Server rooms need a short mains power cable with a C13 connector at one end and a C14 plug at the other. Technicians use it to feed a server or switch from the power distribution unit in the same cabinet, or to lengthen another cord. They work from the rear aisle, by hand, often by feel. Live metal must stay out of reach, earth must connect first and part last, and nobody should be able to open or rewire an end. The room is dry and reaches 40 °C.

The maker is a cord-set factory. Any mould it builds may have one side action at most, and bench labour is short.

| Need | Target or limit |
|---|---|
| Volume | 1,000,000 a year |
| Rating | 10 A, 250 V AC; pins may reach 70 °C |
| Free cord between the ends | 750 to 950 mm |
| Mass | 110 g at most |
| Each end, standing out from its mating socket | 50 mm at most |
| Pull to unplug the C13 | 10 to 50 N, no tools |
| Pull on the cord, end held | 60 N, under 2 mm slip |
| Bare metal of different poles | 3 mm apart or more |
| Hand work | 90 s per cord at most |
| Works cost | US$1.20 at most |

Fixed interfaces, to IEC 60320:

| Face | Sizes, mm |
|---|---|
| C13 nose | 23 × 15.8, 18 long, two bevels; slots 2.5 × 5 |
| C14 recess | 24.25 × 16.3, 17 deep, two bevels |
| C14 shroud, outside | nominal 27.5 × 19.5 |
| Pins | 4 × 2; line and neutral 14 apart and 12 long; earth 4 off their line and 15 long |

## Design

**What the cord has to survive**

The mating faces are fixed, so my freedom lies behind them: how the metal is held, how the springs work, and how the cord is anchored. Three loads matter. A hand pulls the C13 out with 10 to 50 N, which is at most 17 N per pole. Someone yanks the cord with 60 N while the end is held. And 10 A flows through two conductors all day, near pins that may reach 70 °C.

I start with the cord. I buy SVT with three 18 AWG conductors (0.82 mm²), rated 10 A and 75 °C, 6.5 mm outside. With 850 mm free and the lengths inside the ends, each conductor is about 0.93 m long, so the loss is 10² × 2 × 0.0175 × 0.93 / 0.82 = 4 W, spread over the whole length. Three 14 AWG conductors (2.08 mm²) would run cooler, but they add 1.26 × 3 × 0.93 m of copper, about 31 g. I estimate 90 g for the cord as it stands, so that choice would reach 121 g and break the mass limit. It would also cost more.

**Shells or solid ends**

Each end could be two rigid shells, welded shut, with a cord clamp and a rubber bend sleeve. For two ends that makes eight pieces to handle before the insulation of the contacts is even considered. Instead I mould soft PVC straight over the wired end. The PVC is housing, grip, cord anchor and bend relief at once, and it cannot be opened. It needs only three stiff plastic inserts in the whole product. That serves both the cost and the 90 seconds.

PVC alone is too soft to locate warm pins or to stay clear of moving springs, so each end gets a stiff insert of PBT-GF30 V0.

**The plug end**

The pins are 4 × 2 mm brass blades, nickel plated. Turning one from 5 mm bar would use about 350 mm³ of brass for a pin of about 140 mm³. At three million pins a year I have them cold headed from wire. Heading allows no undercut and only a short bore, so the shape is a blade, a 5 mm round collar and a closed crimp barrel with a 1.3 mm bore 3.2 mm deep, which is 2.5 diameters. A hexagon crimp, 2 mm across flats, squeezes the copper's area by 17%. The tip narrows from 2 to 1 mm over 1.5 mm of length.

The collars press into a carrier plate, 0.04 mm tight. The plate's front forms the middle of the recess floor. Its wider rim sits behind a lip of PVC, so it cannot come forward. Collar to collar, line and earth are 8.06 − 5 = 3.06 mm apart, and two walls on the plate's back keep a stray strand from reaching the next crimp. Four shelves above and below the outer pins lead the collars in and anchor the plate.

The earth pin's tip lies 2 mm inside the shroud's edge and the other two 5 mm inside, so earth leads by 3 mm and no pin stands proud. The shroud wall is 1.5 mm at the mouth.

**Springs inside a moulding**

A latch on the C13 would hold it well, but it adds pieces and a motion to learn by feel. Friction alone can meet 10 to 50 N, so I use it. A brass contact with a separate steel spring clip would work too, at the price of three million more pieces to fit each year. One piece of 0.4 mm phosphor bronze strip, from a progressive die, can be spring, conductor and crimp.

The contact is a channel with a flat spine. Its two jaws end in leaves that stand 1.55 mm apart, so a 2 mm pin spreads each by about 0.23 mm. The leaves grip near the pin's lower edge, far from the spine, so the whole channel springs. I estimate 12 N per leaf, still to be tested. Six leaves then give 6 × 12 × 0.17 = 12 N at low friction and 6 × 12 × 0.45 = 32 N at high friction. The pinch lies 7.1 mm behind the nose face. A 12 mm pin with its 1.5 mm lead-in therefore passes it by 3.4 mm at full thickness when seated.

PVC moulded against those leaves would lock them. Three closed sleeves, one per contact, would keep it out, but with their covers they are six pieces to load. I use one housing with three pockets, open below, and one cap. The crimped contacts are laid in, then the cap's plugs press into the pockets, 0.03 mm tight. Each contact can float at least 0.25 mm to either side, so it follows a pin that is off centre. A step in the pocket holds the spine on withdrawal. A stop on the cap backs the jaws when a pin pushes in. At the rear, housing and cap squeeze each core from 2.1 to 2 mm, and that shuts the melt out. At the front, blades of the mould's side core plug the slots during the shot.

**Grip, tail and the 60 N yank**

The jacket ends inside each grip, and the hot PVC bonds to it. Ahead of the first relief slot there are 12 mm of bonded jacket in the plug and 15 mm in the connector. The worse case is 60 / (π × 6.5 × 12) = 0.24 MPa of shear. The earth core runs in a bow at both ends, so it is the last to come taut if the jacket ever slips.

Behind each grip a slotted tail bends more easily than the solid block. The connector stands out 62 − 17 = 45 mm when seated. One more slot at its 6.5 mm pitch would make that 51.5 mm, so the tail stops where it does. The connector's grip narrows to 15 mm and then swells to a 19.5 mm flange, which gives the fingers an edge to pull on.

Both grips part on their middle plane and taper away from it. One side core forms the mating face in each tool.

**Putting it together**

1. Cut and strip the cord; bare the cores.
2. Crimp three pins to one end and three contacts to the other, while the cores are free.
3. Press the pins into the carrier. Seen on the face with earth up, line is at the left on the plug and at the right on the connector, so no cores cross.
4. Lay the contacts in the housing and press the cap in.
5. Set each end on its side core and mould the body.
6. Trim, gauge both faces, and test continuity, polarity and insulation.

**Check against the brief**

- **Volume:** every made piece is headed, stamped or moulded, which suits a million cords a year; line capacity is to be tested.
- **Rating:** the cord is rated 10 A and 75 °C, above the pins' 70 °C; the temperature rise in a 40 °C room is to be tested.
- **Free cord:** met, about 850 mm, within 750 to 950 mm.
- **Mass:** met by estimate, about 90 g against 110 g.
- **Standing out:** met, 45 mm for the C13 and 40 mm for the C14, where 50 mm is allowed.
- **Unplugging:** 12 to 32 N by estimate; to be tested.
- **Cord pull:** 0.24 MPa on the bond; slip to be tested.
- **Live metal:** out of reach. The connector's contacts start 5.7 mm behind the nose face, whose slots of 2.5 × 5 mm are too narrow for a finger; the plug's pins are live only inside an outlet, where the shroud covers them.
- **Pole distance:** 3.06 mm at the collars at nominal sizes, but not shown with tolerances, for which 0.06 mm is too little. Before the pins are tooled, collars and seats must shrink; 4.8 mm collars would stand 3.26 mm apart. It is to be gauged on first parts.
- **One side action:** met; the two bodies and the housing have one each, carrier and cap none.
- **Hand work:** to be tested.
- **Cost:** not costed. Headed pins, one-piece contacts, 18 AWG copper and friction instead of a latch serve it.
- **Interfaces:** drawn to the given sizes, with draft. The nose tapers from 23 × 15.8 mm at its root to 22.7 × 15.5 mm at its face. The shroud tapers from 27.8 × 19.8 to 27.4 × 19.4 mm, about its nominal size. All faces are to be gauged.

Some weak spots stay open. I estimate 515 MPa at the front corner of the contact's spine against a yield of about 550, and a pin of 2.05 mm would raise that to about 570, just past yield. So before the die is cut, the leaves must stand further apart or that corner must be reshaped, and stress and grip be worked out again. The housing's thin walls must bear the melt's pressure, so their bending is to be calculated before its mould is released, and the first shots need watching. The C14 recess shrinks freely: a side core cut for 0.5% would leave it 0.36 mm too narrow in a compound that shrinks 2%. Soft PVC can well shrink that much, so before the C14 body's mould is released, I have its side core sized to the measured shrinkage of the compound we buy, at the price of a trial moulding, which is still to be made. The correction lies in the steel alone; the model shows the finished recess. Nothing seals the mating faces, so the cord is for dry rooms only.

design.py (build123d, millimetres) builds the pieces and their assembly, and ends with product, the parts list, where each made piece names the folder of its shop programs. Its other words: bodies: what moves as one, the first standing still; joins: how the copies of a body hold; order: each copy with the way it comes from, and how far; set: formed after fitting; yearly: how many are made in a year; spec: the ratings, loads, sizes and flows of such a product; tools: tool points with their payload.

FILE: design.py
"""C13 to C14 moulded power cord, 10 A 250 V. Each end is drawn with its face at y = 0, its cord toward +y and earth up."""
from functools import cache
from math import cos, radians, sin, tan

from build123d import *


DRAFT, CORE_DRAFT, SLOT_DRAFT, SHUT_OFF = 1, 0.5, 2, 3

# IEC 60320 C13 and C14; an outline is width, height, corner radius, bevel
PIN_T, PIN_W, PIN_PITCH, EARTH_OFFSET = 2, 4, 14, 4
POWER_PIN_L, EARTH_PIN_L = 12, 15
POLES = [(-PIN_PITCH / 2, -EARTH_OFFSET / 2), (0, EARTH_OFFSET / 2), (PIN_PITCH / 2, -EARTH_OFFSET / 2)]
RECESS, RECESS_L = (24.4, 16.45, 3, 4.7), 17  # 24.25 x 16.3 half way down
NOSE, NOSE_L = (23, 15.8, 3.5, 5), 18
SLOT_W, SLOT_H, FUNNEL_L, FUNNEL_ANGLE = 2.5, 5, 1, 25

# Cord, SVT 3 x 18 AWG
JACKET_D = 6.5
JACKET_BORE, CORE_D, CONDUCTOR_D = 5, 2.1, 1.02
LAY_R, LAY_ANGLES = 1.4, (210, 90, -30)  # where each pole's core leaves the jacket
BARREL_L, BARE_GAP = 3.2, 0.5
C14_JACKET_Y, C13_JACKET_Y = 32.5, 36  # the jacket ends inside each grip, ahead of all that flexes
C14_BOW, C13_BOW = (0, 5.5), (4, 3.5)  # x and z of the earth core's bow, whose slack makes it the last to come taut

# C14 body
SHROUD, SHROUD_L, SHROUD_STEP, STEP_ANGLE = (27.8, 19.8, 4.5, 5.6), 20.5, 1, 55
BLOCK_W, BLOCK_H, BLOCK_R, BLOCK_END, BLOCK_EDGE = 25.5, 17, 3, 37, 1.5
C14_L, C14_TAIL_D = 57, (15, 12.5)
C14_SLOT_Y, C14_SLOT_PITCH, C14_SLOT_W, C14_SPINE = 49.5, 4, 1.8, 3

# Pins and their carrier
TIP_L, TIP_SIDE, TIP_FACE, PIN_CORNER = 1.5, 0.6, 0.5, 0.2
COLLAR_D, COLLAR_T, COLLAR_FIT, BLADE_PLAY, EDGE = 5, 1.3, 0.04, 0.05, 0.3  # the collar is pressed into the carrier
BARREL_D, BARREL_BORE, BELL = 2.3, 1.3, 0.15  # a closed barrel for the 1.2 bundle of strands
CRIMP_FLATS, CRIMP_BORE = 2, 0.93  # its hexagon crimp squeezes the copper by 17%
CARRIER_PAD, CARRIER_RIM, CARRIER_T = (20, 12, 2, 3.5), (22.5, 14.5, 2.5, 4), 2.5
DIVIDER_T, DIVIDER_H, DIVIDER_L = 1.2, 12, 6
SHELF_PITCH, SHELF_W, SHELF_T, SHELF_L = (13, 7.4), 6, 1.6, 14.5
CARRIER_END = RECESS_L + CARRIER_T
COLLAR_Y, PIN_BARREL_Y = CARRIER_END - COLLAR_T, CARRIER_END + EDGE

# C13 body; a row is y, width, height, corner radius
GRIP = [(NOSE_L, 25, NOSE[1], 3), (26, 23.8, 15.4, 3), (34, 20, 14.6, 3), (40.5, 15, 13.4, 3)]
FLANGE = [GRIP[-1], (42.5, 18.5, 14, 3.5), (44.5, 19.5, 14.4, 4), (46.2, 18, 13.8, 4), (47.2, 13.5, 12.8, 4)]
PANEL_Y, PANEL_W, PANEL_L, PANEL_Z, PANEL_SLOPE = 32, 10, 9.5, 6.85, 3
C13_L, C13_TAIL_D = 62, (12.5, 10.5)
C13_SLOT_Y, C13_SLOT_PITCH, C13_SLOT_W, C13_SPINE, WINDOW_W = 55.5, 6.5, 1.4, 2.5, 5

# Contact, of hard CuSn8 strip, about its pin's axis: the leaves stand 1.55 apart, and a pin spreads each against 12 N
STRIP_T, BEND_R, SPINE_FLAT, SPINE_Z = 0.4, 0.8, 0.6, 2.8
CHANNEL_Y, CHANNEL_END, NECK_L, JAW_H = 8.5, 15.8, 1.7, 4.3
LEAF_W, LEAF_Y, LEAF_L, LEAF_ANGLE, KNEE_H, KNEE_R = 1.4, 8.2, 1.4, 21, 1.2, 1.2
FLARE_L, FLARE_ANGLE, LEAF_R = 1.35, 35, 1.2  # the mouth is 2.8 wide, behind a slot of 2.5
NECK_H, WING_H = 0.1, 0.55  # the open barrel is a U of 4.8 of strip
CRIMP_R, CRIMP_SIDE, CURL_R = 0.4, 0.1, 0.14  # crimped to 2.2 x 1.45, it squeezes the copper by 16%
JAW_TOP, CONTACT_BARREL_Y = SPINE_Z - BEND_R, CHANNEL_END + NECK_L

# Contact housing and its cap; heights in a pocket are about its pin's axis
FACE_T, HOUSING_W, HOUSING_END, ROOF_T, TOWER_W, HOUSING_R = 1.5, 21, 24.5, 1.3, 7, 1.5
POCKET_Y, POCKET_W, POCKET_R, END_PLAY, PLAY = 5, 3.7, 0.7, 0.2, 0.1  # a contact floats by 0.25 to each side
BAY_W, BAY_END, BAY_TOP, BAY_R = 4.7, 10, -0.5, 0.4  # room for the leaves to spread
CAP_W, CAP_T, PLUG_H, PLUG_FIT, LEAD_IN, STOP_TOP = 20, 1.2, 0.8, 0.03, 0.2, 1.2
HOLLOW_W, HOLLOW_WALL = 1.4, 1.2
SEAL_L, SEAL_D = 2.5, 2  # housing and cap squeeze each core's insulation, which shuts the melt out
CORE_Z, POCKET_TOP, SEAL_Y = SLOT_H / 2, SPINE_Z + STRIP_T + PLAY, HOUSING_END - SEAL_L
RIM_Z = -EARTH_OFFSET / 2 - SLOT_H / 2 - PLUG_H
REAR = Plane((0, HOUSING_END, RIM_Z), z_dir=(0, -1, -tan(radians(SHUT_OFF))))  # the rear face leans, so that steel can shut on it

C14_PITCH, C13_ROLL = 4, 13
C14_AT = Pos(0, 0, 11.3) * Rot(-C14_PITCH, 0, 0) * Rot(0, 180, 0)
C13_AT = Pos(109.5, -11, 9.4) * Rot(0, 0, -2) * Rot(2, C13_ROLL, 0)
LOW, HIGH = JACKET_D / 2, 1.5 * JACKET_D + 0.1
COIL = [(-3, 74, 5.4), (-4.5, 96, 3.6), (4, 121, LOW), (23, 137, LOW), (44, 140, LOW), (68, 130, LOW), (90, 110, LOW),
        (104, 81, LOW), (97, 52, LOW), (72, 37, LOW), (37, 36, LOW), (9.5, 59, LOW), (2.5, 87, LOW), (15, 122, LOW),
        (35, 130, LOW), (57, 124, 3.5), (79, 107, 4.6), (93, 87, 7.5), (99, 65, 9.5), (86, 42, HIGH), (55, 33, HIGH),
        (20, 44, HIGH), (6, 73, HIGH), (9, 104, HIGH), (34, 127, HIGH), (57, 124, 10.2), (79, 112, 11),
        (98, 90, 11.8), (108, 70, 12)]

TOP_AND_BOTTOM = (Plane.XY, Plane.XY.rotated((0, 180, 0)))


def across(y):
    """The plane across an end at y; its normal points to the face."""
    return Plane.XZ.offset(-y)


def both_sides(half):
    return [*half, *[(-x, y) for x, y in reversed(half)]]


def keyed(y, w, h, r, bevel):
    """The IEC 60320 outline: round corners below, bevels on the earth's side."""
    with BuildSketch(across(y)) as sketch:
        Polygon(*both_sides([(w / 2, -h / 2), (w / 2, h / 2 - bevel), (w / 2 - bevel, h / 2)]), align=None)
        fillet(sketch.vertices().filter_by(lambda v: v.Y > 0), r / 2)
        fillet(sketch.vertices().group_by(Axis.Y)[0], r)
    return sketch.sketch.face()


def grip_section(y, w, h, r):
    """A rounded section whose sides lean in from the parting plane."""
    edge = w / 2 - h / 2 * tan(radians(DRAFT))
    with BuildSketch(across(y)) as sketch:
        Polygon(*both_sides([(edge, -h / 2), (w / 2, 0), (edge, h / 2)]), align=None)
        fillet(sketch.vertices().filter_by(lambda v: abs(v.Y) > 1), r)
    return sketch.sketch.face()


def tail(start, end, diameters):
    """The cone of a strain relief, with a drafted, rounded end."""
    root, tip = (d / 2 for d in diameters)
    with BuildPart() as cone:
        with BuildSketch() as half:
            Polygon((0, start), (root, start), (tip, end - 0.5), (JACKET_D / 2, end), (0, end), align=None)
            fillet(half.vertices().sort_by_distance((tip, end, 0))[0], 0.8)
        revolve(axis=Axis.Y)
    return cone.part


def moulded_over(form, inserts):
    with BuildPart() as body:
        add(form)
        for insert in inserts:
            add(insert, mode=Mode.SUBTRACT)
    return body.part


# ---- Cord

def lay(angle):
    return LAY_R * cos(radians(angle)), LAY_R * sin(radians(angle))


def s_bend(start, end):
    """Two like arcs that set a core over sideways."""
    first = Edge.make_tangent_arc(start, (0, 1, 0), (start + end) / 2)
    return [first, Edge.make_tangent_arc(first @ 1, first % 1, end)]


def lead(pole, bare, fan_y, jacket_y, bow, length):
    """One core's way through an end: bare, bent to its place in the jacket (earth in a bow), and out of the tail."""
    (x, y, z), (lay_x, lay_z) = bare, lay(LAY_ANGLES[pole])
    fan, jacket, crest = Vector(x, fan_y, z), Vector(lay_x, jacket_y, lay_z), Vector(bow[0], (fan_y + jacket_y) / 2, bow[1])
    bends = s_bend(fan, jacket) if x else s_bend(fan, crest) + s_bend(crest, jacket)
    return [Edge.make_line(bare, fan), *bends, Edge.make_line(jacket, (lay_x, length + 1, lay_z))]


def c14_lead(pole):
    x, z = POLES[pole]
    return lead(pole, (x, PIN_BARREL_Y, z), PIN_BARREL_Y + BARREL_L + BARE_GAP, C14_JACKET_Y, C14_BOW, C14_L)


def c13_lead(pole):
    """Its insulation begins inside the housing."""
    (x, z), crimp_end = POLES[pole], CONTACT_BARREL_Y + BARREL_L
    way = lead(pole, (x, crimp_end + BARE_GAP, z + CORE_Z), HOUSING_END, C13_JACKET_Y, C13_BOW, C13_L)
    return [Edge.make_line((x, crimp_end, z + CORE_Z), way[0] @ 0), *way]


def swept(edges, d):
    path = Wire(edges)
    with BuildPart() as strand:
        with BuildSketch(Plane(path @ 0, z_dir=path % 0)):
            Circle(d / 2)
        sweep(path=path)
    return strand.part


def sleeve(edges, d, bore):
    """Insulation along a way: two skins, closed by a ring at each end."""
    outer, inner = (swept(edges, size).faces() for size in (d, bore))
    ends = [faces.filter_by(GeomType.PLANE).sort_by(Axis.X) for faces in (outer, inner)]
    rings = [Face(a.outer_wire(), [b.outer_wire()]) for a, b in zip(*ends)]
    return Solid(Shell([*rings, *(outer + inner).filter_by(GeomType.PLANE, reverse=True)]))


def cord_end(leads, jacket_y, length):
    """The stripped end of the cord, as it lies in the mould."""
    return [swept([Edge.make_line((0, jacket_y, 0), (0, length + 20, 0))], JACKET_D),
            *[swept(way[1:-1], CORE_D) for way in leads], *[swept(way[:1], CONDUCTOR_D) for way in leads]]


@cache
def route():
    """The middle line of the jacket, from the C14 to the C13."""
    first = C14_AT * Edge.make_line((0, C14_JACKET_Y, 0), (0, C14_L + 1, 0))
    last = C13_AT * Edge.make_line((0, C13_L + 1, 0), (0, C13_JACKET_Y, 0))
    return [first, Edge.make_spline([first @ 1, *COIL, last @ 0], [first % 1, last % 0], scale=False), last]


def core_route(pole):
    """One core from its pin to its contact; the two faces mirror each other, so that no poles cross."""
    coil, points = route()[1], []
    start = [C14_AT * edge for edge in c14_lead(pole)]
    end = [C13_AT * edge for edge in c13_lead(2 - pole)]
    for u in (i / 80 for i in range(1, 80)):
        side = (coil % u).cross(Vector(0, 0, 1)).normalized()
        x, z = lay(LAY_ANGLES[pole] + 180 + (180 + C13_ROLL) * u)  # half a turn of lay
        points.append(coil @ u + side * x + side.cross(coil % u) * z)
    return [*start, Edge.make_spline([start[-1] @ 1, *points, end[-1] @ 1], [coil % 0, coil % 1], scale=False), *reversed(end)]


def make_jacket():
    return sleeve(route(), JACKET_D, JACKET_BORE)  # without its cotton filler


def make_core(pole):
    return sleeve(core_route(pole)[1:-1], CORE_D, CONDUCTOR_D)


def make_conductor(pole):
    """Its end in the contact has the shape that the crimp gives it."""
    (x, z), width, depth = POLES[2 - pole], SPINE_FLAT + 2 * CRIMP_R, CRIMP_R + CRIMP_SIDE
    with BuildPart() as conductor:
        add(swept(core_route(pole), CONDUCTOR_D))  # 41 strands as one
        with BuildSketch(Plane(C13_AT * Pos(x, 0, z + SPINE_Z - depth) * across(CONTACT_BARREL_Y).location)) as strands:
            Rectangle(width, depth, align=(Align.CENTER, Align.MIN))
            fillet(strands.vertices().group_by(Axis.Y)[-1], CRIMP_R)
            with GridLocations(width - 2 * CURL_R, 0, 2, 1):
                Circle(CURL_R)
        extrude(amount=-BARREL_L)
    return conductor.part


# ---- C14 end

def pin_profile(length):
    """Radius and y of a pin up to its barrel: point, the blade's round before it gets its flats, and collar."""
    tip, blade, collar, barrel = RECESS_L - length, PIN_W / 2 + PIN_CORNER, COLLAR_D / 2, BARREL_D / 2
    return [(0, tip), (PIN_W / 2 - TIP_SIDE, tip), (blade, tip + TIP_L), (blade, COLLAR_Y), (collar - BELL, COLLAR_Y),
            (collar, COLLAR_Y + BELL), (collar, CARRIER_END), (barrel + EDGE, CARRIER_END), (barrel, PIN_BARREL_Y)]


@cache
def make_pin(length, crimped=True):
    """IEC 60320 C14 pin, 4 x 2, with a collar and a closed crimp barrel."""
    tip = RECESS_L - length
    with BuildPart() as pin:
        with BuildSketch():
            Polygon(*pin_profile(length), (0, PIN_BARREL_Y), align=None)
        revolve(axis=Axis.Y)
        with BuildSketch(across(COLLAR_Y)):  # flats
            Circle(COLLAR_D)
            RectangleRounded(PIN_T, PIN_W, PIN_CORNER, mode=Mode.SUBTRACT)
        extrude(amount=COLLAR_Y - tip, mode=Mode.SUBTRACT)
        with BuildSketch():  # lead-in
            Polygon((PIN_T / 2 - TIP_FACE, tip), (PIN_T / 2, tip), (PIN_T / 2, tip + TIP_L), align=None)
            mirror(about=Plane.YZ)
        extrude(amount=PIN_W, both=True, mode=Mode.SUBTRACT)
        with BuildSketch(across(PIN_BARREL_Y)):
            if crimped:
                RegularPolygon(CRIMP_FLATS / 2, 6, major_radius=False)
            else:
                Circle(BARREL_D / 2)
            Circle((CRIMP_BORE if crimped else BARREL_BORE) / 2, mode=Mode.SUBTRACT)
        extrude(amount=-BARREL_L)
        if not crimped:
            chamfer(pin.faces().sort_by(Axis.Y)[-1].inner_wires()[0].edges(), BELL)
    return pin.part


def pins():
    return [Pos(x, 0, z) * make_pin(POWER_PIN_L if x else EARTH_PIN_L) for x, z in POLES]


@cache
def carrier_form():
    """Its pad is the floor of the recess; its rim lies behind a lip of PVC."""
    with BuildPart() as form:
        extrude(keyed(CARRIER_END, *CARRIER_RIM), CARRIER_T / 2, taper=DRAFT)
        extrude(keyed(CARRIER_END, *CARRIER_PAD), CARRIER_T, taper=DRAFT)
        with BuildSketch(across(CARRIER_END)), GridLocations(PIN_PITCH / 2, 0, 2, 1):  # they keep stray strands from the next crimp
            RectangleRounded(DIVIDER_T, DIVIDER_H, 0.5)
        extrude(amount=-DIVIDER_L, taper=DRAFT)
        with BuildSketch(across(CARRIER_END)):  # shelves that lead the collars in, anchor it and keep the PVC from lying thick
            with Locations((0, -EARTH_OFFSET / 2)), GridLocations(*SHELF_PITCH, 2, 2):
                RectangleRounded(SHELF_W, SHELF_T, 0.5)
        extrude(amount=-SHELF_L, taper=DRAFT)
    return form.part


@cache
def pin_seats():
    """For each pin a slot that holds its blade square, and a chamfered seat that grips its collar."""
    with BuildPart() as seats:
        with BuildSketch(across(CARRIER_END)), Locations(*POLES):
            Rectangle(PIN_T + BLADE_PLAY, PIN_W + BLADE_PLAY)
        extrude(amount=CARRIER_T)
        for widen, depth, taper in ((0, COLLAR_T, 0), (EDGE, EDGE, 45)):
            with BuildSketch(across(CARRIER_END)), Locations(*POLES):
                Circle((COLLAR_D - COLLAR_FIT) / 2 + widen)
            extrude(amount=depth, taper=taper)
    return seats.part


@cache
def make_pin_carrier():
    with BuildPart() as carrier:
        add(carrier_form())
        add(pin_seats(), mode=Mode.SUBTRACT)
    return carrier.part


@cache
def c14_form():
    """The outside of the C14 body: grip block, shroud (IEC 60320 sheet E) with its C14 recess, and slotted tail."""
    with BuildPart() as form:
        with BuildSketch(), Locations((0, BLOCK_END)):
            Rectangle(BLOCK_W, BLOCK_END, align=(Align.CENTER, Align.MAX))
        extrude(amount=BLOCK_H / 2, taper=DRAFT)
        fillet(form.edges().group_by(Axis.Z)[-1].filter_by(Axis.Y), BLOCK_R)
        fillet(form.faces().sort_by(Axis.Y)[-1].edges().filter_by(lambda e: e.center().Z > 1), BLOCK_EDGE)
        mirror(about=Plane.XY)
        split(bisect_by=across(SHROUD_L), keep=Keep.BOTTOM)
        extrude(keyed(SHROUD_L, *SHROUD), SHROUD_L, taper=CORE_DRAFT)
        extrude(keyed(SHROUD_L, *SHROUD), -SHROUD_STEP, taper=STEP_ANGLE)
        fillet(form.faces().sort_by(Axis.Y)[0].edges(), 0.5)
        extrude(keyed(0, *RECESS), -RECESS_L, taper=CORE_DRAFT, mode=Mode.SUBTRACT)
        add(tail(BLOCK_END - 1, C14_L, C14_TAIL_D))
        for side in TOP_AND_BOTTOM:
            with BuildSketch(side.offset(C14_SPINE / 2)), Locations((0, C14_SLOT_Y)), GridLocations(0, C14_SLOT_PITCH, 1, 3):
                Rectangle(BLOCK_W, C14_SLOT_W)
            extrude(amount=BLOCK_H / 2, taper=-SLOT_DRAFT, mode=Mode.SUBTRACT)
    return form.part


def c14_insert():
    return [carrier_form(), *pins(), *cord_end([c14_lead(pole) for pole in range(3)], C14_JACKET_Y, C14_L)]


def make_c14_body():
    return moulded_over(c14_form(), c14_insert())


# ---- C13 end

def trough(y, r, wing, curl=0):
    """The contact's strip in section: a flat spine, each side bent down, a wing, and the curl that the crimp rolls it into."""
    spine_z = SPINE_Z + STRIP_T / 2
    with BuildSketch(across(y)) as sketch:
        with BuildLine():
            spine = Line((0, spine_z), (SPINE_FLAT / 2, spine_z))
            bend = JernArc(spine @ 1, spine % 1, r + STRIP_T / 2, -90)
            side = PolarLine(bend @ 1, wing, -90)
            if curl:
                JernArc(side @ 1, side % 1, curl + STRIP_T / 2, -180)
        trace(line_width=STRIP_T)
        mirror(about=Plane.YZ)
    return sketch.sketch.face()


def jaw_line():
    """The middle line of a jaw: the end that bears on the cap's stop, and its leaf's root, pinch and tip."""
    x = SPINE_FLAT / 2 + BEND_R + STRIP_T / 2
    pinch = Vector(x, LEAF_Y) + Vector(0, -LEAF_L).rotate(Axis.Z, -LEAF_ANGLE)
    return [Vector(x, CHANNEL_END), Vector(x, LEAF_Y), pinch, pinch + Vector(0, -FLARE_L).rotate(Axis.Z, FLARE_ANGLE)]


@cache
def make_contact(crimped=True):
    """A sprung channel whose two jaws end in flared leaves, a neck, and an open barrel; the pin lies on the y axis."""
    leaf_top, knee_y = JAW_TOP - JAW_H + LEAF_W, jaw_line()[2].Y
    with BuildPart() as contact:
        with BuildSketch(Plane.XY.offset(JAW_TOP)):
            with BuildLine():
                FilletPolyline(*jaw_line(), radius=LEAF_R + STRIP_T / 2)
            trace(line_width=STRIP_T)
            mirror(about=Plane.YZ)
        extrude(amount=-JAW_H)
        with BuildSketch(Plane.YZ) as relief:  # the leaves grip far from the spine, so that the whole channel springs
            Polygon((0, leaf_top), (knee_y, leaf_top), (CHANNEL_Y, leaf_top + KNEE_H), (CHANNEL_Y, SPINE_Z), (0, SPINE_Z), align=None)
            fillet(relief.vertices().sort_by_distance((CHANNEL_Y, leaf_top + KNEE_H, 0))[0], KNEE_R)
        extrude(amount=BAY_W, both=True, mode=Mode.SUBTRACT)
        neck = trough(CHANNEL_END, BEND_R, NECK_H)
        extrude(neck, CHANNEL_END - CHANNEL_Y, dir=(0, -1, 0))
        if crimped:
            loft([neck, trough(CONTACT_BARREL_Y, CRIMP_R, NECK_H + radians(90) * (BEND_R - CRIMP_R))])
            barrel = trough(CONTACT_BARREL_Y, CRIMP_R, CRIMP_SIDE, CURL_R)
        else:
            extrude(neck, NECK_L, dir=(0, 1, 0))
            barrel = trough(CONTACT_BARREL_Y, BEND_R, WING_H)
        extrude(barrel, BARREL_L, dir=(0, 1, 0))
    return contact.part


def contacts():
    return [Pos(x, 0, z) * make_contact() for x, z in POLES]


def upright(x, width, front, back, top, r=0, taper=CORE_DRAFT):
    """A drafted block that stands on the plane where the cap meets the housing; r rounds its top edges along y."""
    with BuildPart() as block:
        with BuildSketch(Plane.XY.offset(RIM_Z)), Locations((x, (front + back) / 2)):
            Rectangle(width, back - front)
        extrude(amount=top - RIM_Z)
        draft(block.faces().filter_by(Axis.Z, reverse=True), Plane.XY.offset(RIM_Z), taper)
        if r:
            fillet(block.edges().filter_by(Axis.Y).group_by(Axis.Z)[-1], r)
    return block.part


@cache
def housing_form():
    """A block for line and neutral, with a tower for earth."""
    with BuildPart() as form:
        for width, z in ((HOUSING_W, -EARTH_OFFSET / 2), (TOWER_W, EARTH_OFFSET / 2)):
            add(upright(0, width, FACE_T, HOUSING_END, z + POCKET_TOP + ROOF_T, HOUSING_R))
        split(bisect_by=REAR)
    return form.part


@cache
def seals():
    """The round seats of the three cores, half in the housing and half in the cap."""
    with BuildPart() as seats:
        with BuildSketch(across(HOUSING_END)), Locations((0, CORE_Z)), Locations(*POLES):
            Circle(SEAL_D / 2)
        extrude(amount=HOUSING_END - CONTACT_BARREL_Y - BARREL_L)
    return seats.part

@cache
def pockets():
    """Open below, for the crimped contacts: a lane, a bay for the leaves, and a vault whose front step stops the spine."""
    with BuildPart() as rooms:
        for x, z in POLES:
            for width, back, top, r in ((POCKET_W, HOUSING_END, CORE_Z, 0), (BAY_W, BAY_END, BAY_TOP, BAY_R)):
                add(upright(x, width, POCKET_Y, back, z + top, r))
                add(upright(x, width + 2 * LEAD_IN, POCKET_Y - LEAD_IN, back + LEAD_IN, RIM_Z + 2 * LEAD_IN, taper=45))
            add(upright(x, POCKET_W, CHANNEL_Y - END_PLAY - PLAY, SEAL_Y, z + POCKET_TOP, POCKET_R))
        add(seals())
        split(bisect_by=REAR)
    return rooms.part

def pin_slots(front):
    with BuildPart() as slots:
        with BuildSketch(across(front)), Locations(*POLES):
            Rectangle(SLOT_W, SLOT_H)
        extrude(amount=front - POCKET_Y - END_PLAY)
    return slots.part


@cache
def make_contact_housing():
    with BuildPart() as housing:
        add(housing_form())
        add([pockets(), pin_slots(FACE_T)], mode=Mode.SUBTRACT)
    return housing.part


@cache
def cap_plate():
    with BuildPart() as plate:
        with BuildSketch(Plane.XY.offset(RIM_Z)), Locations((0, (FACE_T + HOUSING_END) / 2)):
            Rectangle(CAP_W, HOUSING_END - FACE_T)
        extrude(amount=-CAP_T, taper=DRAFT)
        chamfer(plate.edges().filter_by(Axis.Y).group_by(Axis.Z)[0], CAP_T / 2)
    return plate.part


@cache
def cap_hollows():
    """They core out the three stops and the earth's tall plug; the PVC keys into them."""
    rows = [(x, CHANNEL_END + END_PLAY, z + STOP_TOP) for x, z in POLES] + [(0, POCKET_Y, (EARTH_OFFSET - SLOT_H) / 2)]
    with BuildPart() as hollows:
        for x, front, top in rows:
            with Locations((0, 0, -CAP_T)):
                add(upright(x, HOLLOW_W, front + HOLLOW_WALL, SEAL_Y + HOLLOW_WALL, top + CAP_T - HOLLOW_WALL))
    return hollows.part


@cache
def make_housing_cap():
    """A plate whose plugs are pressed into the pockets; each steps up to a stop behind the jaws, and to the core's seal."""
    with BuildPart() as cap:
        add(cap_plate())
        for x, z in POLES:
            add(upright(x, BAY_W + PLUG_FIT, POCKET_Y, BAY_END, z - SLOT_H / 2))
            for front, top in ((POCKET_Y, -SLOT_H / 2), (CHANNEL_END + END_PLAY, STOP_TOP), (SEAL_Y, CORE_Z)):
                add(upright(x, POCKET_W + PLUG_FIT, front, HOUSING_END, z + top))
        split(bisect_by=REAR)
        add([seals(), cap_hollows()], mode=Mode.SUBTRACT)
    return cap.part


@cache
def c13_form():
    """The outside of the C13 body: nose (IEC 60320 C13), waisted grip, flange and slotted tail."""
    with BuildPart() as form:
        extrude(keyed(NOSE_L, *NOSE), NOSE_L, taper=CORE_DRAFT)
        fillet(form.faces().sort_by(Axis.Y)[0].edges(), 0.6)
        with BuildSketch(across(FUNNEL_L)), Locations(*POLES):
            Rectangle(SLOT_W, SLOT_H)
        extrude(amount=FUNNEL_L, taper=-FUNNEL_ANGLE, mode=Mode.SUBTRACT)
        add(pin_slots(FUNNEL_L), mode=Mode.SUBTRACT)
        loft([grip_section(*row) for row in GRIP])
        loft([grip_section(*row) for row in FLANGE])
        add(tail(FLANGE[-2][0], C13_L, C13_TAIL_D))
        for side in TOP_AND_BOTTOM:
            with BuildSketch(side * Pos(0, PANEL_Y, PANEL_Z) * Rot(-PANEL_SLOPE, 0, 0)):
                RectangleRounded(PANEL_W, PANEL_L, 0.5)
            extrude(amount=2, taper=-PANEL_SLOPE - SLOT_DRAFT, mode=Mode.SUBTRACT)
            with BuildSketch(side), Locations((0, C13_SLOT_Y)):
                Rectangle(WINDOW_W, C13_SLOT_W)
                with GridLocations(C13_SPINE + JACKET_D, C13_SLOT_PITCH, 2, 2):
                    Rectangle(JACKET_D, C13_SLOT_W)
            extrude(amount=JACKET_D, taper=-SLOT_DRAFT, mode=Mode.SUBTRACT)
    return form.part


def c13_insert():
    """The closed housing and the cord."""
    return [housing_form() + cap_plate() - cap_hollows(), *cord_end([c13_lead(pole) for pole in range(3)], C13_JACKET_Y, C13_L)]


def make_c13_body():
    return moulded_over(c13_form(), c13_insert())


if __name__ == "__main__":
    line_pin, earth_pin, neutral_pin = pins()
    assembly = Compound(children=[
        make_jacket(),  # Cord jacket-1
        make_core(0),  # Line core-1
        make_core(1),  # Earth core-1
        make_core(2),  # Neutral core-1
        make_conductor(0),  # Line conductor-1
        make_conductor(1),  # Earth conductor-1
        make_conductor(2),  # Neutral conductor-1
        C14_AT * line_pin,  # Power pin-1
        C14_AT * earth_pin,  # Earth pin-1
        C14_AT * neutral_pin,  # Power pin-2
        C14_AT * make_pin_carrier(),  # Pin carrier-1
        C14_AT * make_c14_body(),  # C14 body-1
        *[C13_AT * contact for contact in reversed(contacts())],  # Contact
        C13_AT * make_contact_housing(),  # Contact housing-1
        C13_AT * make_housing_cap(),  # Housing cap-1
        C13_AT * make_c13_body(),  # C13 body-1
    ])


CORD = "mains cord SVT 3 x 18 AWG, 300 V 10 A, 75 C, VW-1"
COLOURS = {"Line": "brown", "Earth": "green", "Neutral": "blue"}  # the earth core is green and yellow
CORES, CONDUCTORS = [f"{pole} core-1" for pole in COLOURS], [f"{pole} conductor-1" for pole in COLOURS]
PINS, CONTACTS = ["Power pin-1", "Earth pin-1", "Power pin-2"], ["Contact-1", "Contact-2", "Contact-3"]
C14_FRONT, C13_FRONT, C13_UP = -Plane(C14_AT).y_dir, -Plane(C13_AT).y_dir, Plane(C13_AT).z_dir

product = {
    "name": "C13 to C14 power cord",
    "yearly": 1000000,
    "pieces": {
        "C14 body": {"folder": "c14_body", "material": "PVC", "finish": "#3b3637 plastic"},
        "Pin carrier": {"folder": "pin_carrier", "material": "PBT-GF30 V0", "finish": "black plastic"},
        "Power pin": {"folder": "power_pin", "material": "brass C260", "finish": "nickel", "set": True},
        "Earth pin": {"folder": "earth_pin", "material": "brass C260", "finish": "nickel", "set": True},
        "C13 body": {"folder": "c13_body", "material": "PVC", "finish": "#3b3637 plastic"},
        "Contact housing": {"folder": "contact_housing", "material": "PBT-GF30 V0", "finish": "black plastic"},
        "Housing cap": {"folder": "housing_cap", "material": "PBT-GF30 V0", "finish": "black plastic"},
        "Contact": {"folder": "contact", "material": "phosphor bronze", "finish": "nickel", "set": True},
        "Cord jacket": {"bought": CORD, "material": "PVC", "finish": "#3c3c39 plastic"},
        **{f"{pole} core": {"bought": CORD, "material": "PVC", "finish": f"{colour} plastic"} for pole, colour in COLOURS.items()},
        **{f"{pole} conductor": {"bought": CORD, "material": "copper", "finish": "copper"} for pole in COLOURS},
    },
    "bodies": {"cord": ["Cord jacket-1"]},
    "joins": [
        *[[terminal, conductor, "crimp"] for terminal, conductor in zip(PINS + CONTACTS, CONDUCTORS * 2)],
        *[[pin, "Pin carrier-1", "press"] for pin in PINS],
        ["Housing cap-1", "Contact housing-1", "press"],
        *[["C14 body-1", copy, "overmould"] for copy in ["Pin carrier-1", "Cord jacket-1", *PINS, *CORES, *CONDUCTORS]],
        *[["C13 body-1", copy, "overmould"] for copy in ["Contact housing-1", "Housing cap-1", "Cord jacket-1", *CORES]],
    ],
    "order": [
        {"put": ["Cord jacket-1", *CORES, *CONDUCTORS]},
        {"put": PINS, "from": C14_FRONT, "travel": 20},
        {"put": CONTACTS, "from": C13_UP, "travel": 10},  # all six are crimped on the free cores, before any plastic goes on
        {"put": ["Pin carrier-1"], "from": C14_FRONT, "travel": 35},
        {"put": ["Contact housing-1"], "from": C13_UP, "travel": 20},
        {"put": ["Housing cap-1"], "from": -C13_UP, "travel": 20},
        {"put": ["C14 body-1"], "from": C14_FRONT, "travel": 75},  # moulded in place, not pushed on
        {"put": ["C13 body-1"], "from": C13_FRONT, "travel": 110},  # moulded in place, not pushed on
    ],
    "spec": {
        "volts": 250, "watts": 2500,  # passed on to the equipment; the cord itself loses 4 W
        "grams": 90, "celsius": [-25, 65],  # the range in store; it works from 0 to 45 C
        "mates": [["C13 body-1", "C13"], ["C14 body-1", "C14"]],
        "swap": {"pull": -C13_FRONT, "grip": "C13 body-1", "tools": False},
        "amps": {copy: 10 for copy in PINS + CONTACTS + CONDUCTORS},  # earth carries current only in a fault
        "live": {"Contact-1": 250, "Contact-3": 250},  # the power pins are live too, but only inside an outlet
        "loads": [{"on": "C13 body-1", "newtons": 60, "way": C13_FRONT}, {"on": "C14 body-1", "newtons": 60, "way": C14_FRONT}],
    },
}
